Our hospital dealers keep asking for an indoor delivery robot with a friendly face display. It should carry specimens and medicine between wards, lab and pharmacy, so that nurses stop walking them. Plan on 200 a year. It needs two separately locked compartments with 20 kg in each, and each must take a tote 300 wide, 325 deep and 190 mm high. One has to keep specimens cool. Both get disinfected between runs without anybody wiping them. Only staff it recognises may open a door, but if the power fails a keyholder must still get the medicine out.

It goes through 700 mm doorways with 50 mm to spare each side, so 600 wide at most, 750 long, 1,300 high and under 85 kg empty. It should turn on the spot within a 900 mm circle. Loaded, it does 1.2 m/s on the flat, climbs 5 degree ramps and gets over a 10 mm lift sill from rest. I want 10 hours on a charge with cooling off, 6 with it flat out, and a full recharge in 4 hours, at a dock it finds itself. If it touches something while creeping at 0.2 m/s, it must stop before the hard body hits. One stuck contact mustn't defeat the emergency stop. Staff must be able to push a stopped or flat robot aside, and an 80 N tug on a door handle mustn't tip it.

We're a small service-robot builder: a few fitters with hand tools, and no hardened moulds for a run this size. Dealers' technicians repair it on site, so battery, wheels and drive electronics must come out without stripping the cabinet. It gets wiped down with disinfectant every day.

---

## What ramp, shift and doorway demand

My mass budget is 65 kg. The pieces as drawn add up to about 76 kg, so I size the drive on that: 116 kg with 40 kg aboard.

- Ramp: 116 × 9.81 × sin 5° = 99 N, plus 2% rolling drag, 23 N: about 122 N.
- Speed: 1.2 m/s on a 170 mm tyre is 135 rpm.
- Energy: 121 W (91 for electronics and lights, 30 for driving) for 10 hours is 1,210 Wh; 186 W with the cooler flat out for 6 hours is 1,116 Wh. A 25.6 V, 50 Ah battery holds 1,280 Wh, and would miss the 10 hours once it has lost about 5% of its capacity. So I take 60 Ah: 25.6 × 60 = 1,536 Wh, enough until 21% is lost.

## Fitting it into a narrow body

| Choice | Taken | Alternative | Why it loses |
|---|---|---|---|
| Drive axle | In the middle, casters at the corners: 766 mm turning circle | Over the rear casters, 225 mm back | The front bumper corners sweep 1,165 mm |
| Compartments | One above the other | Side by side along the body | Walls, frame and bumpers take 268 mm of length; two 300 mm totes make it 868 mm |
| Motors | Inside the wheels | Geared motor in line behind each wheel | Only 76 mm lies between tyre and battery on the tighter side |
| Drive wheels | Sprung | Rigid, with four rigid casters | A hollow floor leaves the drive wheels hanging |

The doors open to one side, which leaves the front to the face, cameras and lidar.

## Keeping grip as the load changes

Each wheel's carrier slides on two 16 mm rods. Two springs of 7.4 N/mm, pressed 11.8 mm, give 175 N; with the wheel unit's own weight the empty tyre carries about 225 N. The casters are sprung too, and sink up to 6 mm under load. That adds 2 × 7.4 × 6 = 89 N per tyre, about 310 N laden. The ramp then needs a friction of 122 / 620 = 0.20. At a sharp ramp foot I estimate 340 N on both tyres together, which needs 0.36. The carrier travels 9.8 mm down and 19.2 mm up, onto rubber rings.

The rods stand in the plane of the tyre, so vertical load doesn't tilt the bushings. A sideways skid does: 0.6 × 310 N × 114 mm up to the bushings' middle = 21 N m, or about 11 N m on each long ball bushing, which bears about 20.

## Torque at each axis

- **Wheels.** The ramp needs 122 × 0.085 / 2 = 5.2 N m each; the direct-drive motor gives 8.5 rated at up to 165 rpm. Its 25.5 N m peak exceeds the grip, so the tyre slips first. There is no reducer. A 6003 and a 6004 bearing carry 310 N, far below their ratings.
- **Parking brakes.** 2 × 8 / 0.085 = 188 N, against 99 N on the ramp.
- **Door bolts.** The squeezed gasket loads the bolt with about 25 N, so friction is near 5 N. The 25 N solenoid has the rest for the bolt's return spring.
- **Doors.** They swing by hand to 110°, where a slotted stay stops them and washers hold them.

## Cabinet and cold compartment

The steel floor lies only 50 mm up, so the battery sits low between the wheels. At the same energy per litre, 60 Ah take 168 mm of width where 50 Ah take 140, and weigh 12.6 kg instead of 10.5. Raised pockets make room for the 108 mm casters. Eight posts carry a 6.35 mm deck; four 20 mm square uprights carry shelf and top plate.

Each stainless compartment is 380 × 373 × 262 mm inside. The cooler takes 40 mm of the lower one's width, and the UV-C bars take the top 43 mm at the back. That leaves 340 × 373 × 219 mm for a tote. Welded liners are true only to about 2 mm, so they rest on soft tape, their frame has wide screw holes, and a chosen shim fits each stay's bar. A 60 W thermoelectric cooler blows its heat through a duct to the rear vents.

## Access, stopping and pushing

A card reader, fingerprint reader and face camera identify staff. A rear key pulls both bolts through cables without power. Door switches cut the UV-C.

The bumpers stand 19 mm ahead of the hard body and switch after 4. From 0.2 m/s, at friction 0.6, braking takes 0.2² / (2 × 3.2) = 6 mm, plus 1 mm of delay. The stop button works two channels into a safety relay. A release button frees the brakes from the battery's reserve outlet, which stays live after the low-charge cut-off.

## Pieces without hard tooling

| Pieces | Material | Process and what it asks |
|---|---|---|
| Floor plate, ribs, caster pockets | Mild steel S235 | Laser, saw, fold; welded, powder coated |
| Posts, uprights | Aluminium 6061-T6 | Sawn bar, jig-drilled; a dowel sets those with side threads |
| Deck, spring plates | Aluminium 6061-T6 | Laser-cut flat, no bends |
| Tray, shelf, top plate, skirts | Aluminium 5052-H32 | Laser, folded; skirt corners rolled |
| Carriers | Aluminium 6061-T6 | Milled from two sides |
| Axles; wheel hubs | Steel C45; aluminium 6061-T6 | Turned, bearing seats in line |
| Springs; guides | Spring steel; PA6 | Coiled; turned |
| Liners, door frame, strikes | Stainless steel 304 | Laser, rolled or folded; liners and frame welded |
| Shaped covers, door skins | ABS | Vacuum formed at 3 mm over one-sided moulds, routed, painted |
| Side panel, trim round the face | ABS | Cut from sheet, painted; trim bent hot |
| Screen pod, lamp housings, small fittings | ABS | Filament printed |
| Visor, eye lenses; screen bezel, lamp lenses | PC; acrylic | Cut from sheet; visor bent hot |
| Insulation, gaskets | Foam | Cut; gaskets on a steel-rule die |
| Charge strips | Copper | Sawn, nickel plated |

Motor kits, brakes, encoders, bearings, casters, locks, hinges, battery, cooler, computers and sensors are bought.

## Leads that move

Motor leads leave through the hollow axle and hang in a slack loop for the spring travel. One trunk rises in the rear bay. Each skirt's leads end in one junction, with a loop that lets the skirt come off 300 mm before unplugging.

## Assembly and service

Chassis first, then the bench-built wheel units, electronics tray, deck with uprights, waist band, shelf, top plate and liners. Covers and doors follow; battery and skirts go on last.

Four screws free each skirt. The battery then slides out to the rear once its strap is off, and the tray comes out to the far side. With the robot on a stand and a wheel's leads unplugged at the tray, four clamp screws let the wheel come out, down and outward past the floor plate's edge.

## Check against the brief

| Target | Verdict |
|---|---|
| 600 × 750 × 1,300 mm | Met: 511 over the handles, 648, about 1,165 |
| 900 mm turning circle | Met: 766 mm; with the wider base and side sensing at most 2 × √(300² + 324²) = 883 mm, or 902 with 32 mm of give at the ends, whose corners must then be rounded |
| 85 kg empty | Met on the estimate of 76 kg, 11 over my own budget; the changes called for below may add 8 kg at most; to be weighed |
| Tote, both compartments | Met: 340 × 373 × 219 mm clear |
| 20 kg in each compartment | To be tested |
| 1.2 m/s; 5° ramp | Met on torque and speed; grip at the ramp foot to be tested |
| 10 mm sill from rest | To be tested; estimate 12 mm |
| 10 h and 6 h on a charge | Met by calculation for a new battery run flat: 12.7 and 8.3 h; the 10 h are missed once it has lost more than 21% of its capacity, so it must be replaced by then |
| 4 h recharge | Not shown yet. With a 23 A charger outside the robot, for which the charging circuit is laid out, 1.1 × 60 / (23 − 6) = 3.9 h with electronics running and the cooler flat out: too close on an assumed tenth for losses, so to be tested, and a larger charger, with fuse, diode and leads to suit, is needed if it runs over. A 16 A charger would take 6.6 h |
| Creep stop | Met by calculation where the bumper touches first: 7 of 15 mm, about 13 on a wet floor; missed down a wet 5° ramp, where only about 0.75 m/s² of braking is left and 0.2² / (2 × 0.75) = 27 mm, plus 1 of delay, so more grip or give has to be worked out; missed for anything that meets the body elsewhere |
| Emergency stop, pushing aside, key access | Provided; to be tested |
| Staff recognition, docking | Hardware provided on the robot, to be tested; the dock itself is still to be designed |
| 80 N tug | 75 N m at the upper handle against an estimated 103, though the far casters lift from about 50 N; to be tested |
| Cooling, disinfection, daily wiping | To be tested; the specimens' temperature is to be asked of the buyer, and one UV-C bar leaves shadows under a tote and beside the cooler, so more bars and an emptied compartment must be worked out |
| On-site service | Met for battery, wheels and drive electronics |
| Face display, separate locks | Provided: two lit eyes set in the visor, and a lock for each door |
| 200 a year, hand tools, no hardened moulds | None of the pieces to be made needs a hardened mould; bearings, stators and clinch nuts need a bench press or must come pressed in, and the assembly hours are to be worked out |

Open points, to be settled before release:

- A sideways push of 15% of its weight at the roof, 0.15 × 746 N × 1.086 m = 122 N m, tips it toward the doors, because the stance is too narrow. Wheels and casters must stand at least 42 mm further out on each side, since (1.1 × 122 − 103) / 746 = 0.042 m, with a tenth in hand for the estimate; the base grows to about 560 mm, which leaves 20 mm a side for contact sensing, and the laden case is still to be worked out.
- The bumper feels only what it meets 81 to 105 mm above the floor, and nothing that strikes the sides or the handles. Contact sensing with the same 19 mm of give, or about 32 at front and rear if the wet ramp can't be given more grip, must cover front, rear and sides to full height, handles included; how doors and face fit behind it, within 600 mm, is to be worked out.
- At full speed braking takes about 0.22 m, so avoidance rests on sensors that aren't safety-rated. Above 0.2 m/s, a safety-rated laser scanner must stop the robot through the safety relay, which leaves only the parking brakes: 1.2² × 116 / (2 × (188 − 99)) = 0.94 m down the ramp, plus 0.12 m for each 0.1 s of delay. Its field is to be worked out for a wet floor, and it needs room near the lidar.
- The dock must reach past the rear bumper and follow 6 mm of sinking.
- The waist band is a closed ring, and comes off only with the cabinet stripped; whether dealers need it split is a question for the buyer.

The model that follows has none of these changes yet. The wider stance, the contact sensing and the scanner hold up its release, because people could be hurt without them.

design.py (build123d, millimetres) builds the pieces and their assembly, and ends with product, the parts list, where each made piece names the folder of its shop programs. Its other words: bodies: what moves as one, the first standing still; joins: how the copies of a body hold; joints: a tree, each at 0 in the pose drawn; stops: copies that meet at the end of a range; loops: pins that close a linkage; rolls: how it runs on the floor; springs: their two ends; cables: drawn only; order: each copy with the way it comes from, and how far; show: about six seconds of the product at work; along: threaded on before the wire is fixed; carries: the load of its use; yearly: how many are made in a year; spec: the ratings, loads, sizes and flows of such a product; drives: what moves each axis; tools: tool points with their payload. Part 1 of 4:

FILE: design.py
"""Hospital delivery robot: a two-door cabinet on a sprung two-wheel base. The face looks toward -y, the doors toward +x."""

import functools
import math

from build123d import *


# ---------------------------------------------------------------- outside
WIDTH, DEPTH, HEIGHT = 470, 600, 1100
SIDE_X, END_Y = WIDTH / 2, DEPTH / 2
WALL = 3  # formed covers
SEAM = 3
SKIRT_Z, SKIRT_TOP, SKIRT_INSET, SKIRT_R, SKIRT_T = 55, 267, 12, 43, 1.9
SKIRT_X, SKIRT_Y = SIDE_X - SKIRT_INSET, END_Y - SKIRT_INSET
ARCH_X, ARCH_W, ARCH_TOP = 146, 60, 80  # the casters show through the skirt
SIDE_ARCH_Y = 202  # the rear casters swing out under its corners
BUMPER_Z, BUMPER_H, BUMPER_T, BUMPER_WRAP, RAIL_T = 93, 24, 36, 35, 7  # 19 ahead of the flap: it switches at 4 and gives 15 more
SLOT_Z, SLOT_TOP, SLOT_BACK = 110, 148, 215  # lidar slot
WEB_X, WEB_W = 174, 4  # two webs keep the slot true while the corners are rolled
FASCIA_Z, FASCIA_TOP, FASCIA_R, FASCIA_DEPTH, FASCIA_ROLL, FASCIA_DRAFT = 150, 247, 55, 52, 12, 3
LAMP_X, LAMP_Z, LAMP_W, LAMP_H = 106, 190, 72, 30
SONAR_D, SONAR_PITCH = 14, 28
STRIP_Z, STRIP_H = 248.5, 18
BAND_Z, BAND_TOP, BAND_PROUD, BAND_R, BAND_DRAFT, BAND_EDGE = 268, 345, 3, 58, 3, 5
COVER_Z, COVER_TOP = BAND_TOP + SEAM, 1004
TRIM_Y, TRIM_W, TRIM_T, TRIM_R, TRIM_STEP = 230, 22, 15, 62, 8
FRONT_X, FRONT_TOP, FRONT_R = SIDE_X - TRIM_STEP, HEIGHT - TRIM_STEP, 52
BOND = 0.1  # adhesive at a trimmed edge
FRONT_DEPTH = END_Y - TRIM_Y - TRIM_W - BOND
VISOR_Z, VISOR_TOP, VISOR_T, VISOR_WRAP = 830, 1012, 2, 60
NOTCH_TOP_W, NOTCH_W, NOTCH_H = 74, 44, 22
CAMERA_Z = VISOR_TOP - NOTCH_H / 2
EYE_X, EYE_Z, EYE_R, EYE_W, EYE_SPAN, LENS_T = 51, 922, 22.5, 17, 150, 3
FLAP_W, FLAP_H, FLAP_T, FLAP_R = 122, 58, 5, 30
FITTING_W, FITTING_H = 40, 16
ROOF_Z, ROOF_TOP, ROOF_R, ROOF_DRAFT, REAR_R = COVER_TOP + SEAM, 1086, 66, 3, 72
POD_X, POD_Z, POD_L, POD_W, POD_TILT, POD_HEAD, POD_NECK_X, POD_NECK_H = 61, 1131, 262, 236, 14, 26, -27, 26
POD_NOSE_R, POD_NECK_R, POD_EDGE = 12, 15, 6
SCREEN_X, SCREEN_L, SCREEN_W = -15, 168, 218  # 10.4 inch touch screen
HANDLE_Y, HANDLE_Z, HANDLE_D, HANDLE_PITCH, HANDLE_OUT, HANDLE_R = -180, 610, 10, 62, 38, 15
REAR_Y = 235.5  # the rear cover and its vents
VENT_L, VENT_W, VENT_PITCH, VENT_ROWS, VENT_Z = 60, 7, 16, 13, 424
STOP_AT, RELEASE_AT, STOP_HOLE = (20, 185), (85, 185), 22.3  # IEC 60947-5-1 panel holes, in the roof behind the pod
FAN_Z, FAN_W, FAN_T, FAN_HOLES, FAN_PITCH, FAN_ROWS, INLET_Z, INLET_ROWS = 925, 80, 25, 71.5, 11, 7, 700, 5  # air comes in at the far side and leaves at the rear
REAR_CAMERA_Z = 378
SPEAKER_X, SPEAKER_Z = 110, 900
SONAR_HOLE, HANDLE_HOLE, CAMERA_HOLE, TRIM_HOLE = SONAR_D + 0.6, HANDLE_D + 0.6, 14, 6.5
EYE_WAY, DEPTH_WAY_AT, DEPTH_WAY = 12, (0, 865), (96, 38, 10)  # the panel backs the visor and the rims of the lenses everywhere else
OVERRIDE_D, OVERRIDE_HOLE = 19, 21  # the key that opens both doors without power, in the rear cover

# ---------------------------------------------------------------- fasteners: pitches of ISO 261, clearance holes of ISO 273
PITCH = {3: 0.5, 4: 0.7, 5: 0.8, 6: 1}
CLEAR = {3: 3.4, 4: 4.5, 5: 5.5, 6: 6.6}
CLINCH_HOLE, STANDOFF_HOLE, SINK_D, WASHER_T = 5.4, 4.2, 13.5, 0.8
GROMMET_HOLE, GROMMET_BORE, LEAD_HOLE, LEAD_BORE = 26, 20, 9, 6
DOWEL_D, DOWEL_L, DOWEL_IN, DOWEL_AT, PRESS = 2.5, 10, 4.5, (-6.5, 6.5), 0.02  # ISO 2338: it keeps a bar square to its plate
DOWEL_WAY, DOWEL_DEPTH = DOWEL_D + 0.1, 7

# ---------------------------------------------------------------- chassis
PLATE_T, FLOOR_T, FLOOR_TOP, FLOOR_X, FLOOR_Y = 6.35, 4.76, 50, 221, 245
NOSE_Y = SKIRT_Y - SKIRT_T - 1  # the floor plate reaches forward to back the bumper
WELL_X, WELL_Y = 115, 88
CASTER_X, REAR_CASTER_X, CASTER_Y = 160, 185, 225  # the front pair swings inside the skirt, the rear pair stands as wide as the tyres
CASTER_D, CASTER_W, CASTER_H, CASTER_TRAIL, CASTER_HOLES, CASTER_PLATE_T = 75, 25, 108, 20, 50, 3
CASTER_PIVOT, CASTER_SWING, CASTER_STOP = (-14, 46), 10, 13  # the wheel's arm lies on its stop under the empty robot; a load sinks it by 6 mm, and so bears on the tyres
CASTER_SPRINGS, CASTER_SPRING_D, CASTER_SPRING_Z, CASTER_CROWN = [(-26, 4), (26, 4)], 12, 44, CASTER_H - 15
POCKET_T, POCKET_IN, POCKET_OUT, POCKET_LEG, POCKET_POST = 4.76, 63, 34, 14, 43
POCKET_WINDOW_AT, POCKET_WINDOW, POCKET_HOLE = (-20, -33), (30, 28, 10), 30
POCKET_TOP = CASTER_H + POCKET_T
BAR = 20
DECK_TOP, DECK_X, DECK_Y = BAND_TOP - WALL, 226, 291
POST_L = DECK_TOP - PLATE_T - FLOOR_TOP
SIDE_POST_X, SIDE_POST_Y = SKIRT_X - SKIRT_T - BAR / 2, 150
SIDE_POSTS = [(sx * SIDE_POST_X, sy * SIDE_POST_Y) for sy in (-1, 1) for sx in (1, -1)]
INNER_POSTS = [(sx * (x - POCKET_POST), sy * (CASTER_Y - POCKET_POST)) for x, sy in ((CASTER_X, -1), (REAR_CASTER_X, 1)) for sx in (1, -1)]  # on the caster pockets
SKIRT_SCREW_Z = (90, 232)
BATTERY_X, BATTERY_W, BATTERY_L, BATTERY_H = -2, 168, 320, 136  # nearly fills the room between the stays; it slides out to the rear, between the ribs
BATTERY_SOCKET_X, GAUGE_SOCKET_X, BATTERY_SOCKET_Z, BATTERY_SOCKET_L = -60, 28, 98, 8
RIB_T, RIB_H, CROSS_RIB_L, LONG_RIB_L, RIB_X = 5, 20, 140, 250, BATTERY_W / 2 + 0.5
STRAP_X, STRAP_T, STRAP_W, STRAP_Y, STRAP_LIP, STRAP_FOOT = -16, 3.04, 36, BATTERY_L / 2 + 0.5, 22, 36  # midway between the battery's sockets
STRAP_HOLES, CUSHION_D, CUSHION_H = [(-11, 27), (11, 27)], 12, 6
STRAP_H, CUSHION_Y = BATTERY_H + 0.8 * CUSHION_H, CUSHION_D / 2 + 2 - STRAP_LIP
LIDAR_Y, LIDAR_Z, LIDAR_D, LIDAR_HOLES, LIDAR_FOOT_X, FIELD_PLUG_X = -238, 88, 78, 32, 56, 14
BRACKET_T = 1.9
CONTACT_L, CONTACT_H, CONTACT_T, CONTACT_Z, CONTACT_PITCH, CONTACT_SCREW_X = 90, 10, 12, 128, 22, 30
BLOCK_T, BLOCK_FLOOR, BLOCK_SCREW_X, LUG_T = 13, 4, 54, 0.8
JUNCTION_Z, JUNCTION = 226, (90, 22, 22)
HOUSING_T, HOUSING_SCREW_X, LAMP_BOARD, LAMP_SCREW_Y = SKIRT_INSET - WALL, 47, (76, 42), 16

# ---------------------------------------------------------------- hub motor, z outward from the tyre's middle
TRACK, TYRE_D, TYRE_W = 368, 170, 44
RIM_D, RIM_LIP_D, HUB_WALL = 140, 144, 5
ROTOR_D, ROTOR_BORE, ROTOR_W, STATOR_D, STATOR_BORE, STATOR_W = 124, 111, 32, 110, 76, 30
STATOR_SEAT, STATOR_STOP_D = STATOR_BORE + 0.06, 79
BEARING_BORE, BEARING_D, BEARING_W = 17, 35, 10  # 6003-2RS, in the shell
AXLE_D, COVER_BEARING_D, COVER_BEARING_W = 20, 42, 12  # 6004-2RS, in the cover
SLIDE, HOUSING_D, COVER_HOUSING_D = 0.01, BEARING_D - PRESS, COVER_BEARING_D - PRESS  # the turning outer rings are pressed in, N7; the axle slides into the standing inner rings, g6
END_FLOAT, ROTOR_SEAT = 0.25, ROTOR_D + 0.04  # the cover's screws don't load the bearings; room for the rotor's adhesive
OUTER_BEARING_Z, INNER_BEARING_Z = 21, -31
COVER_FACE = INNER_BEARING_Z + COVER_BEARING_W
SEAL_D, SEAL_W, RELIEF_D, BOSS_D, HUB_OUT, HUB_IN = 35, 5, 30, 58, 34, -37
COVER_PCD, COVER_SCREWS = 132, 6
AXLE_END, FLATS_END, FLATS, AXLE_BORE, COLLAR_D, SEAT_D, WEB_Z, WEB_T, STATOR_HUB_D = -69, -39, 17, 12, 26, 22, -3, 7, 33
WINDOW_Z, WINDOW_L, WINDOW_W = -11, 14, 10
KEY_W, KEY_L, KEY_Z, KEY_DEPTH = 6, 18, 7, 3.5  # DIN 6885 A: all 12 mm of its flank bear in the stator's hub, 66 MPa at peak torque
KEYWAY_W, SEAT_PLAY = KEY_W - PRESS, 0.02  # the key is tight in its way; the stator slides on over it
CLIP_Z, CLIP_T, GROOVE_W, GROOVE_D = 17, 1.2, 1.3, 21  # DIN 471 22
BRAKE_D, BRAKE_TOP, BRAKE_HOLES, DISC_Z, DISC_T, AIR_GAP = 72, 20.5, 40, 15.5, 3, 0.2  # the brake's maker sets the gap between its own plates
BRAKE_WAY, BRAKE_LEAD_AT, BRAKE_LEAD_HOLE = BRAKE_D + 0.4, (25, 4), 5
DISC_PCD, DISC_PINS, DISC_PIN_D, DISC_PIN_L = 45, 3, 5, 18  # the disc floats along these pins
ENCODER_D, ENCODER_BORE, ENCODER_T, ENCODER_GAP, HEAD_AT, HEAD_W, HEAD_R, HEAD_SEAT = 66, 50, 2, 1, (29, -5), 10, 2, 1.5
HEAD_PLAY = 0.1  # room for the adhesive round the encoder's head
PHASE_D, SIGNAL_D, BRAKE_LEAD_D, POTTING_L = 3, 4, 2.5, 10
PHASE_WAYS, SIGNAL_WAY, BRAKE_LEAD_WAY = [(-2.6, -3.05), (-4, 0), (-2.6, 3.05)], (2.2, -1.9), (2.2, 2.4)  # where the leads lie in the axle's bore
WHEEL_RATED, WHEEL_PEAK, WHEEL_RPM = 8.5, 25.5, 165

# ---------------------------------------------------------------- suspension, x outward from the wheel's centre
ROD_D, ROD_L, ROD_Y, ROD_FLATS = 16, 142, 110, 14
ROD_HOLE = 7  # the rods' feet are tightened once the carrier has run down them and set their spacing
BUSH_D, BUSH_L = 28, 70
BUSH_SEAT, BUSH_Z, ROD_WAY = BUSH_D + 0.03, 2, 20  # set in retaining compound, on a shoulder
CARRIER_H, EAR, CLAMP_GAP, CLAMP_THREAD, CLAMP_T = 32, 20, 0.3, 16, 9.53
CARRIER_Z = CLAMP_GAP - FLATS / 2
GUIDES = [(0, -ROD_Y), (0, ROD_Y)]
CLAMP_X = (AXLE_END + FLATS_END) / 2
CLAMP_HOLES = [(CLAMP_X + x, y) for x in (-7.5, 7.5) for y in (-18, 18)]
BUFFER_D, BUFFER_H, GUIDE_L, GUIDE_FLANGE_D, GUIDE_FLANGE_T = 26, 17, 7, 38, 3
# 7.4 N/mm, 87 N each as fitted: 225 N on each tyre when empty and 310 N when laden, and the outer tyre bears a push from the side.
# With the carrier on its lower buffers the springs stand 2 mm proud, so the screws of their plate start by hand
SPRING_D, SPRING_WIRE, SPRING_COILS, SPRING_FREE = 37, 3.5, 5.5, 92
ROD_TOP = FLOOR_TOP + ROD_L
SPRING_Z = TYRE_D / 2 + CARRIER_Z + CARRIER_H
SPRING_L = ROD_TOP - GUIDE_FLANGE_T - SPRING_Z
DROOP = TYRE_D / 2 + CARRIER_Z - FLOOR_TOP - BUFFER_H
BUMP = ROD_TOP - GUIDE_L - BUFFER_H - (TYRE_D / 2 + CARRIER_Z + BUSH_Z + BUSH_L)
STAY_D, STAY_X, STAY_Y = 16, -80, 55
LEAD_X, LEAD_Y = -56, -20
TRAY_THREADS = [(-30, 8), (-30, -40)]

# ---------------------------------------------------------------- electronics in the base
TRAY_T, TRAY_X, TRAY_Y, TRAY_Z = 2.28, 165, SIDE_POST_Y - BAR / 2 - 3, ROD_TOP + PLATE_T  # it comes out to the far side, between the posts
TRAY_TOP = TRAY_Z + TRAY_T
BOARD_T, BOARD_R, BOARD_HOLE, STANDOFF_L, BOARD_MARGIN, FOOT_T = 1.6, 3, 3.2, 12, 5, 3
PANEL_X, PANEL_Y, PANEL_H, PANEL_Z, NOTCH = SKIRT_X - SKIRT_T - 0.6, 54, 48, 226, (96, 34)  # main switch and charging socket show through a notch in the skirts' far seam
BREAKER_Y, BREAKER_W, BREAKER_H, INLET_Y, INLET_W, INLET_H = -20, 37, 22, 26, 24, 16
POWER_BOARD, POWER_AT = (220, 68), (15, -96)
DRIVER_HOLES = [(x, y) for x in (-65, 65) for y in (-53, 53)]
CONTACTOR_AT, CONTACTOR_HOLES, STUD_X, CONTACTOR_H = (-20, 108), [(-28, 0), (28, 0)], 11, 58
CONVERTER_AT, RELAY_AT, LONG_HOLES, RELAY_H = (124, 79), (-124, -79), [(0, -44), (0, 44)], 30
FUSES_AT, FUSES_HOLES, FUSES_H = (55, 105), [(0, -17), (0, 17)], 26
DIODE_AT, DIODE_HOLES, DIODE_H = (-100, 116), [(-33, 0), (33, 0)], 24
POWER_PLUGS = {"supply": (88, 24), "brake 1": (60, 27), "skirt 2": (33, 27), "driver": (2, 27), "contactor": (-22, 27), "battery": (-42, 27), "dock": (-56, 27),
               "brake 2": (-68, 27), "trunk": (-86, 24), "bus": (-94, -27), "relay in": (-70, -27), "relay out": (-43, -27), "roof": (-20, -27), "skirt 1": (30, -27)}

# ---------------------------------------------------------------- cabinet
LEVEL = 330
FRAME_X, FRAME_T, UPRIGHT_Y, FAR_X = 208, 1.52, 244, -176
FRAME_Y = UPRIGHT_Y + BAR / 2
UPRIGHTS = [(x, y) for x in (FRAME_X - BAR / 2, FAR_X) for y in (UPRIGHT_Y, -UPRIGHT_Y)]
FRAME_SCREWS = [(-UPRIGHT_Y, 400), (-UPRIGHT_Y, 676), (-UPRIGHT_Y, 975), (UPRIGHT_Y, 676)]  # the hinges' screws hold it too
SHELF_T, SHELF_TOP, FLANGE, FLANGE_SCREW = 2.28, DECK_TOP + LEVEL, 26, 16
TOP_T, TOP_Z, TOP_FRONT = 2.28, DECK_TOP + 2 * LEVEL, 262
TOP_TOP = TOP_Z + TOP_T
TRUNK_AT, BRANCH_AT = (-130, 232), (-85, 232)
LINER_T, LINER_Y, LINER_X, LINER_H, LINER_R, LINER_LIP, PAD_T = 0.61, 190, -165, 262, 12, 2, 20
LINER_FLOOR_T = 0.76
# The welded liners are true to 2 mm: they lie on soft tape, the frame's holes are wide, and a shim is chosen for each stay's bar
FLOOR_PAD_T, TAPE_L, TAPE_W, TAPE_T, TAPE_Y = 15, 340, 15, 8, (-157.5, -52.5, 52.5, 157.5)
FRAME_HOLE, WIDE_WASHER_T, SHIM_T, LINER_LIFT = 7.5, 1.6, 3.04, 3.5
LINER_Z = DECK_TOP + PAD_T + LINER_FLOOR_T
CEILING_Z, LOAD_X = LINER_Z + LINER_H, 20
COOLER_X, COOLER_Z, COOLER_HOLE, COOLER_SCREWS, COOLER_NECK, COOLER_OUT, COOLER_SEAT = 20, 520, 92, 106, 118, 85, 28
DUCT_T, DUCT_W, DUCT_H, DUCT_LEAD = 0.61, 224, 232, (-79, 232)
DUCT_L = END_Y - WALL - LINER_Y - LINER_T - PAD_T - 0.5
FAN_COLLAR_T = 25  # free: the rear cover squeezes it
UV_Z, UV_HOLES, UV_PLUG = CEILING_Z - 30, (-80, 80), -40
AIR_WAY, AIR_WAY_SIZE = (30, 238), (160, 70)
TOP_WINDOWS = [((57, 0), 90, 120), ((-105, -60), 105, 60), ((-85, -175), 100, 70), ((-105, 38), 130, 50)]
LOCK_Z, LOCK_SCREW_Y, STRIKE_Y, BOLT_X, BOLT, BOLT_STROKE = 657, (-204, -135), -190, 196, 6, 6
FERRULE_L, OVERRIDE_CASE, OVERRIDE_L, OVERRIDE_SCREWS, CYLINDER_D, CYLINDER_L = 18, (56, 32, 36), 45, [(-18, 0), (18, 0)], 13, 30
LUG_W, LUG_H, LUG_REACH, LUG_SCREW_Z, LUG_SPREAD, FRONT_SPREAD, HANGER_REACH = 30, 30, 33, 18, 120, 80, 80
# The front panel drops over two pins below and two screw heads above, and is held by one screw behind each door
PANEL_PIN_D, PANEL_PIN_L, PANEL_LIFT, SCREW_HEAD_D, PEG_PLAY = 5, 14, 5.5, 7, 0.6
TAB_T, TAB_H, TAB_Z, TAB_SCREW_Y, TAB_FEET = 1.21, 28, (480, 860), -216, [(-243, -7), (-243, 7)]
FACE_SCREW_Z, EYE_BOARD, EYE_BOARD_Z, EYE_STANDOFF_L, DEPTH_CAMERA_Z, DEPTH_HOLES = (840, 965), (190, 60), 935, 25, 868, (-22.5, 22.5)
EYE_PLUG = (-12, -18)
DEPTH_CAMERA, DEPTH_EYES, SPACER_L, BAFFLE, BAFFLE_T, BAFFLE_HOLE = (90, 25, 25), (-28, 0, 22), 15, (92, 28), 6, 15
ROOF_POSTS, ROOF_POST_D = [(x, y) for x in (-5, 120) for y in (-85, 85)], 12
ROOF_POST_L = ROOF_TOP - WALL - TOP_TOP
POD_WAY, POD_WAY_SIZE = (55, 0), (96, 130)
POD_SCREWS = [(sx * (POD_L / 2 - 11), sy * (POD_W / 2 - 11)) for sx in (-1, 1) for sy in (-1, 1)]
FINGER_AT, FINGER_D, POD_CAMERA_AT, PIN_CAMERA_D = (92, 50), 20, (-116, 0), 12
SCREEN_T, FINGER_T, CAMERA_CASE_T, POD_RIB_T, SCREEN_RIBS = 7, 8, 6, 4, (-75, -25, 25, 75)
COMPUTER_AT, COMPUTER_HOLES = (-105, -60), [(x, y) for x in (-68, 68) for y in (-45, 45)]
ROUTER_AT, ROUTER_HOLES = (70, -160), [(-52, 0), (52, 0)]
IMU_AT, IMU_HOLES = (60, 165), [(-26, 0), (26, 0)]
LOCK_BOARD, LOCK_BOARD_AT = (130, 90), (-95, 135)
LOCK_PLUGS = {"trunk": (-44, 34), "cooler": (-17, 34), "lock 1": (0, 36), "lock 2": (18, 36), "uv 1": (35, 36), "uv 2": (48, 36), "bus": (-54, -14),
              "computer": (-38, -34), "eyes": (-10, -36), "fan": (15, -36), "screen": (40, -36), "override": (56, -18)}

# ---------------------------------------------------------------- doors: the hinges, the lock and the inside
DOOR_Y, DOOR_H, DOOR_DEPTH, DOOR_R, DOOR_EDGE, DOOR_DRAFT, DOOR_OPEN = TRIM_Y - SEAM, LEVEL - 4, 19, 10, 5, 3, 110
DOOR_Z = COVER_Z + DOOR_H / 2
DOOR_LINER_T, DOOR_GAP = 0.38, 5.9
DOOR_IN = FRAME_X + FRAME_T + DOOR_GAP
CORE_T = DOOR_DEPTH - WALL
GASKET_W, GASKET_T = 9, 8  # soft foam, squeezed by 26%: 25 N at the lock
KNUCKLE_D, KNUCKLES, HINGE_L, LEAF_T = 7, 10, 310, 1.5  # flush with the side, in the seam behind the door
HINGE_X, HINGE_Y = SIDE_X - KNUCKLE_D / 2, DOOR_Y + KNUCKLE_D / 2 + 0.2
HINGE_Z, HINGE_SCREW, LEAF_SCREW_Y, HINGE_BLOCK_W, HINGE_BLOCK_L = 108, 15, 211, 20, 50
LATCH_BLOCK_W, LATCH_BLOCK_L, LATCH_BLOCK_AT = 35, 100, (-170, 618)
STRIKE_T, STRIKE_H, STRIKE_SCREW_Y = 3.04, 15, (-175, -160)
LATCH_PLAY = 1.2  # round the bolt and the strike, and between the strike and each end of the bolt's bevel
ARM_Y, ARM_PIN_X, ARM_W, ARM_T = 60, 155, 16, 1.9
PIN_D, PIVOT_L, SLOT_W, NYLON_T, WAVE_T, WAVE_GAP = 8, 3, 8.3, 1.6, 0.5, 0.9
PIN_L = ARM_T + 2 * NYLON_T + WAVE_GAP  # a wave washer grips the stay between two of nylon: about 2 N m on the open door, against 0.4 on a slope of 5 degrees
ARM_PLATE_T, ARM_PLATE_SCREW_X = 8, (-5, 5)
ARM_PLATE_Z = CEILING_Z - LINER_LIP - ARM_PLATE_T
ARM_X, ARM_Z = DOOR_IN - BAR / 2, ARM_PLATE_Z - NYLON_T - ARM_T
OPENING_Y, OPENING_H, OPENING_Z = LINER_Y - LINER_LIP, LINER_H - 2 * LINER_LIP, LINER_Z + LINER_H / 2

UP, DOWN, RIGHT, LEFT, BACK, FORE = (0, 0, 1), (0, 0, -1), (1, 0, 0), (-1, 0, 0), (0, 1, 0), (0, -1, 0)
CUT = Mode.SUBTRACT
BASE = (Align.CENTER, Align.CENTER, Align.MIN)
HANG = (Align.CENTER, Align.CENTER, Align.MAX)


# ================================================================ features
def at(point, way=UP):
    """A place whose z points that way."""
    return Plane(origin=point, z_dir=way).location


def block(xs, ys, zs, mode=Mode.ADD):
    """A box between two x, two y and two z."""
    with Locations(tuple(sum(pair) / 2 for pair in (xs, ys, zs))):
        Box(*(abs(b - a) for a, b in (xs, ys, zs)), mode=mode)


def pegs(points, d, length, way=UP, mode=Mode.ADD):
    """Round bosses that stand on the points."""
    with Locations(*[at(p, way) for p in points]):
        Cylinder(d / 2, length, align=BASE, mode=mode)


def holes(points, d, depth, way=UP):
    """Holes from the points, into a face that looks that way."""
    with Locations(*[at(p, way) for p in points]):
        Cylinder(d / 2, depth, align=HANG, mode=CUT)


def tapped(points, size, depth, way=UP):
    """Blind threads, drilled three pitches deeper."""
    holes(points, size, depth, way)
    holes(points, size - PITCH[size], depth + 3 * PITCH[size], way)


def sunk(points, depth, way=UP):
    """Through holes for M6 countersunk screws, ISO 10642."""
    holes(points, CLEAR[6], depth, way)
    with Locations(*[at(p, way) for p in points]):
        Cone(CLEAR[6] / 2, SINK_D / 2, (SINK_D - CLEAR[6]) / 2, align=HANG, mode=CUT)


def on(z, points, origin=(0, 0)):
    """Points of a plan, about an origin, at a height."""
    return [(origin[0] + x, origin[1] + y, z) for x, y in points]


def square(pitch):
    return [(sx * pitch / 2, sy * pitch / 2) for sx in (-1, 1) for sy in (-1, 1)]


def circle(pcd, count):
    return [(pcd / 2 * math.cos(k * math.tau / count), pcd / 2 * math.sin(k * math.tau / count)) for k in range(count)]


def board_corners(size):
    return [(sx * (size[0] / 2 - BOARD_MARGIN), sy * (size[1] / 2 - BOARD_MARGIN)) for sx in (-1, 1) for sy in (-1, 1)]


POWER_SCREWS = board_corners(POWER_BOARD) + [(x, y) for x in (-38, 38) for y in (-15, 15)]
LOCK_BOARD_SCREWS = board_corners(LOCK_BOARD) + [(-4, -24), (-4, 24)]
EYE_SCREWS = [(x, y) for x in (-32, 32) for y in (-25, 25)]


def bent(plane, path, t, r):
    """The section of a sheet, t thick, that lies to the left of a path and is bent at an inner radius r."""
    points = [Vector(*p) for p in path]
    lefts = [Vector(0, 0, 1).cross(b - a).normalized() for a, b in zip(points, points[1:])]
    pairs = list(zip([lefts[0], *lefts], [*lefts, lefts[-1]]))
    other = [p + (m + n) * (t / (1 + m.dot(n))) for p, (m, n) in zip(points, pairs)]
    with BuildSketch(plane) as section:
        Polygon(*points, *reversed(other), align=None)
        for p, q, (m, n) in list(zip(points, other, pairs))[1:-1]:
            inner, outer = (q, p) if m.cross(n).Z > 0 else (p, q)
            fillet(section.vertices().sort_by_distance(inner)[0], r)
            fillet(section.vertices().sort_by_distance(outer)[0], r + t)
    return section.sketch


def half_section(profile):
    """The half section of a round piece, from (radius, z) corners."""
    with BuildSketch(Plane.XZ) as section:
        Polygon(*profile, align=None)
    return section.sketch


def window(plane, centre, w, h, r, depth):
    """A rounded opening, cut to both sides of a plane."""
    with BuildSketch(plane) as outline:
        with Locations(centre):
            SlotOverall(w, h) if 2 * r == h else RectangleRounded(w, h, r)
    extrude(outline.sketch, amount=depth, both=True, mode=CUT)


def ring(d, bore, z0, z1, mode=Mode.ADD):
    """A plain ring about z."""
    revolve(half_section([(bore / 2, z0), (d / 2, z0), (d / 2, z1), (bore / 2, z1)]), Axis.Z, mode=mode)


# ================================================================ standard parts
def hex_socket(af, top, depth):
    with BuildSketch(Plane.XY.offset(top)) as socket:
        RegularPolygon(af / 2, 6, major_radius=False)
    extrude(socket.sketch, amount=-depth, mode=CUT)


def shank(d, length):
    return [(0, -length), (0.4 * d, -length), (d / 2, 0.1 * d - length)]


@functools.cache
def make_cap_screw(d, length):
    head, key = {4: (7, 3), 5: (8.5, 4), 6: (10, 5)}[d]
    with BuildPart() as screw:
        revolve(half_section([*shank(d, length), (d / 2, 0), (head / 2, 0), (head / 2, 0.9 * d), (0.45 * head, d), (0, d)]), Axis.Z)
        hex_socket(key, d, 0.55 * d)
    return screw.part


@functools.cache
def make_button_screw(d, length):
    head, key = {3: (5.7, 2), 4: (7.6, 2.5), 5: (9.5, 3), 6: (10.5, 4)}[d]
    with BuildPart() as screw:
        revolve(half_section([*shank(d, length), (d / 2, 0), (head / 2, 0), (head / 2, 0.08 * d), (0.42 * head, 0.28 * d), (0.22 * head, 0.55 * d), (0, 0.55 * d)]), Axis.Z)
        hex_socket(key, 0.55 * d, 0.35 * d)
    return screw.part


@functools.cache
def make_sunk_screw(d, length):
    with BuildPart() as screw:
        revolve(half_section([*shank(d, length), (d / 2, -0.62 * d), (1.12 * d, 0), (0, 0)]), Axis.Z)
        hex_socket(4, 0, 2.5)
    return screw.part


@functools.cache
def make_tapping_screw(d, length):
    with BuildPart() as screw:
        revolve(half_section([(0, -length), (0.1 * d, -length), (d / 2, 0.8 * d - length), (d / 2, 0), (0.95 * d, 0), (0.95 * d, 0.48 * d), (0.62 * d, 0.83 * d), (0, 0.83 * d)]), Axis.Z)
        for turn in (0, 90):
            with Locations(Pos(0, 0, 0.83 * d) * Rot(0, 0, turn)):
                Box(d, 0.2 * d, 0.4 * d, align=HANG, mode=CUT)
    return screw.part


def make_lock_nut():
    with BuildPart() as nut:
        with BuildSketch():
            RegularPolygon(5, 6, major_radius=False)
        extrude(amount=5.2)
        revolve(half_section([(0, 5.2), (4.7, 5.2), (4, 7), (0, 7)]), Axis.Z)
        holes([(0, 0, 7)], 6, 7)
    return nut.part


def make_shoulder_screw(length):
    """Its shoulder stands on z = 0."""
    with BuildPart() as screw:
        revolve(half_section([*shank(6, 6), (3, 0), (PIN_D / 2, 0), (PIN_D / 2, length), (6.5, length), (6.5, length + 2.5), (0, length + 2.5)]), Axis.Z)
        hex_socket(3, length + 2.5, 2.5)
    return screw.part


def make_dowel(d, length):
    with BuildPart() as dowel:
        Cylinder(d / 2, length, align=BASE)
        chamfer(dowel.edges().filter_by(GeomType.CIRCLE), d / 10)
    return dowel.part


def make_cushion():
    with BuildPart() as cushion:
        Cone(CUSHION_D / 2 - 1, CUSHION_D / 2, CUSHION_H, align=HANG)
    return cushion.part


@functools.cache
def make_ring(d, bore, z0, z1):
    with BuildPart() as part:
        ring(d, bore, z0, z1)
    return part.part


@functools.cache
def make_clinch_nut():
    with BuildPart() as nut:
        ring(7.9, 4, 0, 2)
        ring(CLINCH_HOLE, 4, -0.9, 0)
    return nut.part


@functools.cache
def make_grommet(panel, hole=GROMMET_HOLE, bore=GROMMET_BORE):
    with BuildPart() as grommet:
        ring(hole, bore, 0, panel)
        ring(hole + 2, bore, -2, 0)
        ring(hole + 4, bore, panel, panel + 2)
    return grommet.part


# ================================================================ chassis
MODULES = [Pos(TRACK / 2, 0, 0), Rot(0, 0, 180) * Pos(TRACK / 2, 0, 0)]  # on the floor under each wheel
CASTERS = [(REAR_CASTER_X, CASTER_Y), (-REAR_CASTER_X, CASTER_Y), (-CASTER_X, -CASTER_Y), (CASTER_X, -CASTER_Y)]
RODS = [(s * TRACK / 2, s * y) for s in (1, -1) for y in (-ROD_Y, ROD_Y)]
STAYS = [(s * (TRACK / 2 + STAY_X), s * STAY_Y) for s in (1, -1)]
TRAY_SCREWS = [(s * (TRACK / 2 + x), s * y) for s in (1, -1) for x, y in TRAY_THREADS]
TRAY_WAYS = [(s * (TRACK / 2 + LEAD_X), s * LEAD_Y) for s in (1, -1)]
STRAP_SCREWS = [(STRAP_X + x, s * (STRAP_Y + y)) for s in (-1, 1) for x, y in STRAP_HOLES]
LIDAR_FEET = [(-LIDAR_FOOT_X, 0), (LIDAR_FOOT_X, 0)]
REAR_LUGS = [(x, END_Y - WALL - LUG_REACH) for x in (-LUG_SPREAD, LUG_SPREAD)]
SIDE_LUGS = [(WALL + LUG_REACH - SIDE_X, y) for y in (-LUG_SPREAD, LUG_SPREAD)]
FRONT_LUGS = [(math.copysign(FRONT_SPREAD, x), -y) for x, y in REAR_LUGS]
BAND_SCREWS = [(0, -DECK_Y + 12), (0, DECK_Y - 12)]
POST_DOWELS = [(x + math.copysign(1, x) * DOWEL_AT[0], y + math.copysign(1, x) * DOWEL_AT[1]) for x, y in SIDE_POSTS]
UPRIGHT_DOWELS = [(x + DOWEL_AT[0], y + DOWEL_AT[1]) for x, y in UPRIGHTS]


def make_floor_plate():
    with BuildPart() as plate:
        with BuildSketch():
            with Locations((0, (FLOOR_Y - NOSE_Y) / 2)):
                Rectangle(2 * FLOOR_X, FLOOR_Y + NOSE_Y)
            with Locations(*[(math.copysign(abs(x) - POCKET_IN + 100, x), math.copysign(abs(y) - POCKET_IN + 100, y)) for x, y in CASTERS]):
                Rectangle(200, 200, mode=CUT)
            with Locations((WELL_X + 100, 0), (-WELL_X - 100, 0)):
                Rectangle(200, 2 * WELL_Y, mode=CUT)
        extrude(amount=-FLOOR_T)
        fillet(plate.edges().filter_by(Axis.Z), 3)
        for s in (1, -1):
            window(Plane.XY, (BATTERY_X, s * (BATTERY_L / 4 + 2)), BATTERY_W - 24, BATTERY_L / 2 - 20, 15, FLOOR_T)
            window(Plane.XY, (s * (LIDAR_FOOT_X + 8), LIDAR_Y + 46), 32, 44, 12, FLOOR_T)
        window(Plane.XY, (0, FLOOR_Y - 29), 190, 32, 12, FLOOR_T)
        window(Plane.XY, (0, LIDAR_Y + 4), LIDAR_D - 4, 70, 15, FLOOR_T)
        sunk(on(-FLOOR_T, SIDE_POSTS + STAYS), FLOOR_T, DOWN)
        holes(on(0, POST_DOWELS), DOWEL_D - PRESS, FLOOR_T)
        holes(on(0, RODS), ROD_HOLE, FLOOR_T)
        holes(on(0, STRAP_SCREWS) + on(0, LIDAR_FEET, (0, LIDAR_Y)), 4, FLOOR_T)
    return plate.part


def make_rib(length):
    with BuildPart() as rib:
        Box(length, RIB_T, RIB_H, align=BASE)
    return rib.part


def make_cross_rib():
    return make_rib(CROSS_RIB_L)


def make_long_rib():
    return make_rib(LONG_RIB_L)


def make_caster_pocket():
    """A raised seat over the caster, standing on two legs."""
    path, seat = [(-POCKET_IN, FLOOR_TOP - CASTER_H), (-POCKET_IN, 0), (0, 0)], (10 - POCKET_IN, POCKET_OUT)
    with BuildPart() as pocket:
        block(seat, seat, (0, POCKET_T))
        fillet(pocket.edges().filter_by(Axis.Z).sort_by_distance((POCKET_OUT, POCKET_OUT, 0))[0], 8)
        extrude(bent(Plane.XZ.offset(-POCKET_LEG), path, POCKET_T, 6), amount=POCKET_LEG - seat[0], dir=FORE)
        extrude(bent(Plane.YZ.offset(POCKET_LEG), path, POCKET_T, 6), amount=POCKET_LEG - seat[0], dir=LEFT)
        for leg in (Plane.YZ.offset(-POCKET_IN), Plane.XZ.offset(POCKET_IN)):
            window(leg, POCKET_WINDOW_AT, *POCKET_WINDOW, POCKET_T)
        holes([(0, 0, POCKET_T)], POCKET_HOLE, POCKET_T)
        holes(on(POCKET_T, [*square(CASTER_HOLES), (-POCKET_POST, -POCKET_POST)]), CLEAR[6], POCKET_T)
    return pocket.part


def make_bar(length, across=(), along=()):
    """Square bar, tapped M6 at both ends; across and along: (way, z) of its M4 and M5 side threads, which a dowel in its foot keeps facing their way."""
    with BuildPart() as bar:
        Box(BAR, BAR, length, align=BASE)
        tapped([(0, 0, length)], 6, 16)
        tapped([(0, 0, 0)], 6, 16, DOWN)
        if across or along:
            holes([(*DOWEL_AT, 0)], DOWEL_WAY, DOWEL_DEPTH, DOWN)
        for size, threads in ((4, across), (5, along)):
            for way, z in threads:
                tapped([(way[0] * BAR / 2, way[1] * BAR / 2, z)], size, 12, way)
    return bar.part


def make_side_post():
    return make_bar(POST_L, [(RIGHT, z - FLOOR_TOP) for z in SKIRT_SCREW_Z])


def make_inner_post():
    return make_bar(DECK_TOP - PLATE_T - POCKET_TOP)


def make_deck():
    with BuildPart() as deck:
        with BuildSketch():
            RectangleRounded(2 * DECK_X, 2 * DECK_Y, 48)
            with Locations((15, 0)), GridLocations(105, 105, 3, 3):
                RectangleRounded(90, 90, 12, mode=CUT)
            with Locations((155, 0)), GridLocations(0, 105, 1, 3):
                RectangleRounded(90, 90, 12, mode=CUT)
            with GridLocations(0, 416, 1, 2):
                RectangleRounded(200, 84, 12, mode=CUT)
            with Locations((FAR_X, 0)):
                RectangleRounded(46, 220, 12, mode=CUT)
        extrude(amount=-PLATE_T)
        sunk(on(0, SIDE_POSTS + INNER_POSTS), PLATE_T)
        holes(on(0, UPRIGHTS), CLEAR[6], PLATE_T)
        holes(on(0, UPRIGHT_DOWELS), DOWEL_D - PRESS, PLATE_T)
        holes(on(0, FRONT_LUGS), PANEL_PIN_D - PRESS, PLATE_T)
        holes(on(0, REAR_LUGS + SIDE_LUGS + BAND_SCREWS), 4, PLATE_T)
        holes(on(0, [TRUNK_AT]), GROMMET_HOLE, PLATE_T)
    return deck.part


def make_caster_plate():
    with BuildPart() as plate:
        with BuildSketch(Plane.XY.offset(CASTER_H)):
            RectangleRounded(CASTER_HOLES + 16, CASTER_HOLES + 16, 7)
        extrude(amount=-CASTER_PLATE_T)
        pegs([(0, 0, CASTER_H - 10)], 46, 7)
        holes([(0, 0, CASTER_H - 10)], 20.1, 7, DOWN)
        holes(on(CASTER_H, square(CASTER_HOLES)), CLEAR[6], CASTER_PLATE_T)
    return plate.part


CASTER_INSIDE, CASTER_LEAF = CASTER_W / 2 + 0.5, 3


def make_caster_fork():
    """The arm's stop pins run in the curved slots of its legs."""
    (y, z), inside = CASTER_PIVOT, CASTER_INSIDE + CASTER_LEAF + 0.3
    (seat_x, seat_y), seat_r = CASTER_SPRINGS[1], CASTER_SPRING_D / 2 + 0.5
    with BuildPart() as fork:
        with BuildSketch(Plane.YZ):
            Polygon((y - 12, z - 8), (y + 10, z - 8), (y + 10, z + 16), (12, CASTER_CROWN), (-14, CASTER_CROWN), (y - 14, z + 20), align=None)
            with BuildLine(mode=Mode.PRIVATE) as way:
                CenterArc(CASTER_PIVOT, CASTER_STOP, 90, CASTER_SWING)
            SlotArc(way.wire(), 5.1, mode=CUT)
            with Locations(CASTER_PIVOT):
                Circle(8.1 / 2, mode=CUT)
        extrude(amount=inside + CASTER_LEAF, both=True)
        block((-inside, inside), (-40, 40), (0, CASTER_CROWN), CUT)
        pegs([(0, 0, CASTER_CROWN)], 50, 5)
        block((-seat_x - seat_r, seat_x + seat_r), (seat_y - seat_r, seat_y + seat_r), (CASTER_CROWN, CASTER_CROWN + 5))
        pegs([(0, 0, CASTER_CROWN + 5)], 20, 6.9)
    return fork.part


def make_caster_arm():
    """Trails from the fork, with the wheel's axle and a seat for a spring at each side."""
    pivot, hub, outside = Vector(CASTER_PIVOT), Vector(CASTER_TRAIL, CASTER_D / 2), CASTER_INSIDE + CASTER_LEAF
    stop, (seat_x, seat_y), seat_r = pivot + Vector(0, CASTER_STOP), CASTER_SPRINGS[1], CASTER_SPRING_D / 2
    with BuildPart() as arm:
        with BuildSketch(Plane.YZ):
            SlotCenterPoint((pivot + hub) / 2, hub, 16)
            SlotCenterPoint((pivot + stop) / 2, stop, 10)
        extrude(amount=outside, both=True)
        block((-CASTER_INSIDE, CASTER_INSIDE), (-40, 40), (0, CASTER_CROWN), CUT)
        pegs([(-CASTER_INSIDE, hub.X, hub.Y)], 8, 2 * CASTER_INSIDE, RIGHT)
        for s in (1, -1):
            pegs([(s * outside, pivot.X, pivot.Y)], 8, CASTER_LEAF + 0.6, (s, 0, 0))
            pegs([(s * outside, stop.X, stop.Y)], 5, CASTER_LEAF + 0.6, (s, 0, 0))
            block((s * outside, s * (seat_x + seat_r)), (seat_y - seat_r, seat_y + seat_r), (CASTER_SPRING_Z - 4, CASTER_SPRING_Z))
    return arm.part


def make_caster_wheel():
    with BuildPart() as wheel:
        ring(CASTER_D, 8.1, -CASTER_W / 2, CASTER_W / 2)
        fillet(wheel.edges().filter_by(GeomType.CIRCLE).sort_by(SortBy.RADIUS)[-2:], 5)
        for s in (1, -1):
            revolve(half_section([(11, s * CASTER_W / 2), (13, s * 8), (25, s * 8), (27, s * CASTER_W / 2)]), Axis.Z, mode=CUT)
    return wheel.part


# ================================================================ hub motor
def axle_profile():
    inner, end = COVER_FACE + END_FLOAT, OUTER_BEARING_Z + BEARING_W
    root, tip, seat, collar = (AXLE_D - SLIDE) / 2, (BEARING_BORE - SLIDE) / 2, (SEAT_D - SEAT_PLAY) / 2, COLLAR_D / 2
    return [(root - 1, AXLE_END), (root, AXLE_END + 1), (root, inner), (collar, inner), (collar, WEB_Z), (seat, WEB_Z), (seat, OUTER_BEARING_Z - 0.5),
            (seat - 0.5, OUTER_BEARING_Z), (tip, OUTER_BEARING_Z), (tip, end - 1), (tip - 1, end)]


def make_axle():
    """Fixed and hollow: the leads come in at its end and leave by the window, in a glass-fibre sleeve."""
    with BuildPart() as axle:
        revolve(half_section([(0, AXLE_END), *axle_profile(), (0, OUTER_BEARING_Z + BEARING_W)]), Axis.Z)
        ring(COLLAR_D, GROOVE_D, CLIP_Z, CLIP_Z + GROOVE_W, CUT)
        revolve(half_section([(0, AXLE_END), (AXLE_BORE / 2, AXLE_END), (AXLE_BORE / 2, WINDOW_Z), (0, WINDOW_Z + AXLE_BORE / 2 / math.tan(math.radians(70)))]), Axis.Z, mode=CUT)
        for s in (1, -1):
            block((s * FLATS / 2, s * COLLAR_D), (-COLLAR_D, COLLAR_D), (AXLE_END, FLATS_END), CUT)
        with BuildSketch(Plane.YZ):
            with Locations((0, WINDOW_Z)):
                SlotOverall(WINDOW_L, WINDOW_W, rotation=90)
        extrude(amount=COLLAR_D, both=True, mode=CUT)
        with BuildSketch(Plane.YZ.offset(SEAT_D / 2 - KEY_DEPTH)):
            with Locations((0, KEY_Z)):
                SlotOverall(KEY_L, KEYWAY_W, rotation=90)
        extrude(amount=KEY_W, mode=CUT)
    return axle.part


def make_lead_potting():
    """Sealant, filled in round the leads: it closes the axle's mouth and holds them off its edge."""
    with BuildPart() as potting:
        pegs([(0, 0, AXLE_END)], AXLE_BORE, POTTING_L)
        for d, ways in ((PHASE_D, PHASE_WAYS), (SIGNAL_D, [SIGNAL_WAY]), (BRAKE_LEAD_D, [BRAKE_LEAD_WAY])):
            holes(on(AXLE_END, ways), d, POTTING_L, DOWN)
    return potting.part


def make_key():
    with BuildPart() as key:
        with BuildSketch(Plane.YZ.offset(SEAT_D / 2 - KEY_DEPTH)):
            with Locations((0, KEY_Z)):
                SlotOverall(KEY_L, KEY_W, rotation=90)
        extrude(amount=KEY_W)
    return key.part


def make_circlip():
    with BuildPart() as clip:
        with BuildSketch(Plane.XY.offset(CLIP_Z)):
            with Locations((0.6, 0)):
                Circle(GROOVE_D / 2 + 2)
            with Locations((-GROOVE_D / 2 - 2, -3), (-GROOVE_D / 2 - 2, 3)):
                Circle(2.2)
                Circle(1, mode=CUT)
            Circle(GROOVE_D / 2, mode=CUT)
            with Locations((-GROOVE_D / 2, 0)):
                Rectangle(10, 2, mode=CUT)
        extrude(amount=CLIP_T)
    return clip.part


def shell_outside():
    face = OUTER_BEARING_Z + HUB_WALL
    return [(BOSS_D / 2 - 2, HUB_OUT), (BOSS_D / 2 + 2, face), (RIM_LIP_D / 2 - 1, face), (RIM_LIP_D / 2, face - 1), (RIM_LIP_D / 2, TYRE_W / 2),
            (RIM_D / 2, TYRE_W / 2), (RIM_D / 2, 1 - TYRE_W / 2), (RIM_D / 2 - 1, -TYRE_W / 2)]


def shell_inside():
    seat = OUTER_BEARING_Z + BEARING_W
    return [(ROTOR_SEAT / 2 + 0.5, -TYRE_W / 2), (ROTOR_SEAT / 2, 0.5 - TYRE_W / 2), (ROTOR_SEAT / 2, ROTOR_W / 2), (ROTOR_D / 2 - 4, ROTOR_W / 2), (ROTOR_D / 2 - 4, OUTER_BEARING_Z),
            (HOUSING_D / 2 + 0.5, OUTER_BEARING_Z), (HOUSING_D / 2, OUTER_BEARING_Z + 0.5), (HOUSING_D / 2, seat), (RELIEF_D / 2, seat), (RELIEF_D / 2, seat + 1)]


def make_hub_shell():
    with BuildPart() as shell:
        revolve(half_section([(0, HUB_OUT), *shell_outside(), *shell_inside(), (0, shell_inside()[-1][1])]), Axis.Z)
        tapped(on(-TYRE_W / 2, circle(COVER_PCD, COVER_SCREWS)), 4, 10, DOWN)
        holes(on(HUB_OUT, circle(DISC_PCD, DISC_PINS)), DISC_PIN_D - PRESS, HUB_OUT - OUTER_BEARING_Z)
    return shell.part


def cover_outside():
    face = -TYRE_W / 2 - HUB_WALL
    return [(BOSS_D / 2 - 3, HUB_IN), (BOSS_D / 2, face), (RIM_LIP_D / 2 - 1, face), (RIM_LIP_D / 2, face + 1), (RIM_LIP_D / 2, -TYRE_W / 2)]


def cover_spigot():
    """The small spigot centres the encoder's ring, the large one the cover in the shell."""
    pilot, r, top = ENCODER_BORE / 2 - SEAT_PLAY, ROTOR_D / 2, COVER_FACE + ENCODER_T
    return [(pilot - 0.3, top), (pilot, top - 0.3), (pilot, COVER_FACE), (r - 0.5, COVER_FACE), (r, COVER_FACE - 0.5), (r, -TYRE_W / 2), (RIM_LIP_D / 2, -TYRE_W / 2)]

def cover_bore():
    r, top = COVER_HOUSING_D / 2, COVER_FACE + ENCODER_T
    return [(r + 0.5, top), (r, top - 0.5), (r, INNER_BEARING_Z), (RELIEF_D / 2, INNER_BEARING_Z), (RELIEF_D / 2, HUB_IN + SEAL_W)]


def seal_seat():
    """DIN 3760, with a lead-in and a shoulder. The seal goes in last, over a thin fitting sleeve that covers the axle's flats."""
    return [(SEAL_D / 2 + 0.3, HUB_IN), (SEAL_D / 2, HUB_IN + 1), (SEAL_D / 2, HUB_IN + SEAL_W)]


def make_hub_cover():
    """With the stator in it, it is let down on long studs in its screw holes, and three jacking screws hold it back against the magnets."""
    with BuildPart() as cover:
        revolve(half_section([*cover_outside(), *cover_spigot()[-2::-1], *cover_bore(), *seal_seat()[::-1]]), Axis.Z)
        holes(on(-TYRE_W / 2, circle(COVER_PCD, COVER_SCREWS)), CLEAR[4], HUB_WALL)
        holes(on(-TYRE_W / 2, circle(COVER_PCD, 2 * COVER_SCREWS)[1::4]), 4, HUB_WALL)
    return cover.part


def make_stator():
    """Wound stack of 27 teeth, with the terminal of its phases."""
    with BuildPart() as stator:
        ring(STATOR_D, STATOR_BORE, -STATOR_W / 2, STATOR_W / 2)
        with PolarLocations(STATOR_D / 2, 27):
            Box(3, 2, STATOR_W, mode=CUT)
        ring(STATOR_D - 6, STATOR_BORE + 4, -STATOR_W / 2 - 3, STATOR_W / 2 + 3)
        block((-STATOR_BORE / 2 - 1, -30), (-6, 6), (WEB_Z - 9, WEB_Z - 1))
    return stator.part


def stator_seat():
    r = STATOR_SEAT / 2
    return [(r - 0.5, WEB_Z), (r, WEB_Z + 1), (r, STATOR_W / 2), (STATOR_STOP_D / 2, STATOR_W / 2)]


def stator_hub_bore():
    r = SEAT_D / 2
    return [(r + 0.5, WEB_Z), (r, WEB_Z + 0.5), (r, CLIP_Z)]


HEAD_POCKET = (HEAD_W + 2 * HEAD_PLAY, HEAD_W + 2 * HEAD_PLAY, HEAD_R)
HUB_KEYWAY = SEAT_D / 2 + KEY_W - KEY_DEPTH + 0.3


def make_stator_hub():
    """Keyed to the axle, it centres the stack and the brake, and seats the encoder's head."""
    with BuildPart() as hub:
        revolve(half_section([*stator_seat(), (STATOR_STOP_D / 2, CLIP_Z), *stator_hub_bore()[::-1]]), Axis.Z)
        ring(BRAKE_WAY, STATOR_HUB_D, WEB_Z + WEB_T, CLIP_Z, CUT)
        block((0, HUB_KEYWAY), (-KEY_W / 2, KEY_W / 2), (WEB_Z, CLIP_Z), CUT)
        holes(on(WEB_Z + WEB_T, square(BRAKE_HOLES)), CLEAR[4], WEB_T)
        holes(on(WEB_Z + WEB_T, [BRAKE_LEAD_AT]), BRAKE_LEAD_HOLE, WEB_T)
        window(Plane.XY.offset(WEB_Z), HEAD_AT, *HEAD_POCKET, HEAD_SEAT)
    return hub.part


def make_brake():
    """Magnet with its armature, spacer and end plate: a closed unit with the disc between, drawn released."""
    armature, plate = DISC_Z - AIR_GAP / 2, DISC_Z + DISC_T + AIR_GAP / 2
    with BuildPart() as brake:
        ring(BRAKE_D, STATOR_HUB_D + 0.1, WEB_Z + WEB_T, armature)
        ring(BRAKE_D, BRAKE_D - 6, armature, plate)
        ring(BRAKE_D, DISC_PCD + 10, plate, BRAKE_TOP)
        holes(on(WEB_Z + WEB_T, square(BRAKE_HOLES)), 4, 7, DOWN)
    return brake.part


def make_brake_disc():
    with BuildPart() as disc:
        ring(BRAKE_D - 7, DISC_PCD - 10, DISC_Z, DISC_Z + DISC_T)
        ring(DISC_PCD + 9, DISC_PCD - 10, DISC_Z, BRAKE_TOP)
        holes(on(BRAKE_TOP, circle(DISC_PCD, DISC_PINS)), DISC_PIN_D + 0.2, BRAKE_TOP - DISC_Z)
    return disc.part


def make_encoder_head():
    with BuildPart() as head:
        with Locations((*HEAD_AT, WEB_Z + HEAD_SEAT)):
            Box(HEAD_W, HEAD_W, WEB_Z + HEAD_SEAT - COVER_FACE - ENCODER_T - ENCODER_GAP, align=HANG)
        fillet(head.edges().filter_by(Axis.Z), HEAD_R)
    return head.part


def make_tyre():
    with BuildPart() as tyre:
        ring(TYRE_D, RIM_D, -TYRE_W / 2, TYRE_W / 2)
        fillet(tyre.edges().filter_by(GeomType.CIRCLE).sort_by(SortBy.RADIUS)[-2:], 6)
        for z in (-8, 8):
            revolve(half_section([(TYRE_D / 2, z - 1.5), (TYRE_D / 2, z + 1.5), (TYRE_D / 2 - 2, z + 1), (TYRE_D / 2 - 2, z - 1)]), Axis.Z, mode=CUT)
    return tyre.part


# ================================================================ suspension
def carrier_outline():
    half = [(AXLE_END, 60), (-30, ROD_Y + EAR), (EAR, ROD_Y + EAR), (EAR, ROD_Y - EAR), (-22, ROD_Y - EAR), (FLATS_END, ROD_Y - EAR - 15)]
    with BuildSketch() as outline:
        Polygon(*half, *[(x, -y) for x, y in reversed(half)], align=None)
        fillet(outline.vertices(), 15)
    return outline.sketch


def make_carrier():
    """Reaches round the wheel, so that the guides stand in the plane of the tyre."""
    with BuildPart() as carrier:
        extrude(carrier_outline(), amount=CARRIER_H, dir=UP)
        holes(on(CARRIER_H, GUIDES), BUSH_SEAT, CARRIER_H - BUSH_Z)
        chamfer(carrier.edges().group_by(Axis.Z)[-1].filter_by(lambda e: e.is_closed), 0.5)
        holes(on(BUSH_Z, GUIDES), ROD_WAY, BUSH_Z)
        block((AXLE_END, FLATS_END), (-AXLE_D / 2 - 0.1, AXLE_D / 2 + 0.1), (0, FLATS - CLAMP_GAP), CUT)
        tapped(on(0, CLAMP_HOLES), 6, CLAMP_THREAD, DOWN)
    return carrier.part


def make_axle_clamp():
    with BuildPart() as clamp:
        with BuildSketch():
            with Locations((CLAMP_X - 1, 0)):
                RectangleRounded(FLATS_END - AXLE_END + 2, 56, 4)
        extrude(amount=-CLAMP_T)
        holes(on(0, CLAMP_HOLES), CLEAR[6], CLAMP_T)
    return clamp.part


def pillar_profile(d, length):
    return [(d / 2 - 0.5, 0), (d / 2, 0.5), (d / 2, length - 0.5), (d / 2 - 0.5, length)]


def make_pillar(d, length, size):
    """Round bar, tapped at both ends."""
    with BuildPart() as pillar:
        revolve(half_section([(0, 0), *pillar_profile(d, length), (0, length)]), Axis.Z)
        tapped([(0, 0, length)], size, 2 * size + 4)
        tapped([(0, 0, 0)], size, 2 * size + 4, DOWN)
    return pillar.part


def make_guide_rod():
    """A spanner holds it by two flats, which the spring guide then covers."""
    with BuildPart() as rod:
        add(make_pillar(ROD_D, ROD_L, 6))
        for s in (1, -1):
            block((-ROD_D, ROD_D), (s * ROD_FLATS / 2, s * ROD_D), (ROD_L - GUIDE_L, ROD_L), CUT)
    return rod.part


def make_stay():
    return make_pillar(STAY_D, ROD_L, 6)


def guide_profile():
    return [(BUSH_D / 2 - 0.3, -GUIDE_L), (BUSH_D / 2 + 0.5, 0.8 - GUIDE_L), (BUSH_D / 2 + 0.5, -GUIDE_FLANGE_T), (GUIDE_FLANGE_D / 2, -GUIDE_FLANGE_T), (GUIDE_FLANGE_D / 2, 0)]


GUIDE_BORE = ROD_D + 0.5


def make_spring_guide():
    with BuildPart() as guide:
        revolve(half_section([(GUIDE_BORE / 2, -GUIDE_L), *guide_profile(), (GUIDE_BORE / 2, 0)]), Axis.Z)
    return guide.part


def make_spring():
    return make_ring(SPRING_D, SPRING_D - 2 * SPRING_WIRE, 0, SPRING_L)


def make_spring_plate():
    half = [(EAR, ROD_Y + EAR), (-25, ROD_Y + EAR), (STAY_X - 12, STAY_Y + 10)]
    with BuildPart() as plate:
        with BuildSketch() as outline:
            Polygon(*half, *[(x, -y) for x, y in reversed(half)], align=None)
            fillet(outline.vertices(), 10)
            with Locations((LEAD_X, 0)):
                SlotOverall(90, 34, rotation=90, mode=CUT)
            with Locations((-10, 0)):
                SlotOverall(150, 22, rotation=90, mode=CUT)
        extrude(amount=PLATE_T, dir=UP)
        holes(on(PLATE_T, GUIDES), CLEAR[6], PLATE_T)
        sunk([(STAY_X, STAY_Y, PLATE_T)], PLATE_T)
        holes(on(PLATE_T, TRAY_THREADS), 6, PLATE_T)
    return plate.part


# ================================================================ battery and electronics in the base
TRAY_UNITS = [((0, 0), DRIVER_HOLES), (CONTACTOR_AT, CONTACTOR_HOLES), (CONVERTER_AT, LONG_HOLES), (RELAY_AT, LONG_HOLES), (FUSES_AT, FUSES_HOLES), (DIODE_AT, DIODE_HOLES)]
TRAY_NUTS = [(x + u, y + v) for (x, y), screws in TRAY_UNITS for u, v in screws]


def hat(half, height, foot):
    """The path of a hat section whose feet stand on z = 0, under a crown at that height."""
    return [(-foot, 0), (-half, 0), (-half, height), (half, height), (half, 0), (foot, 0)]
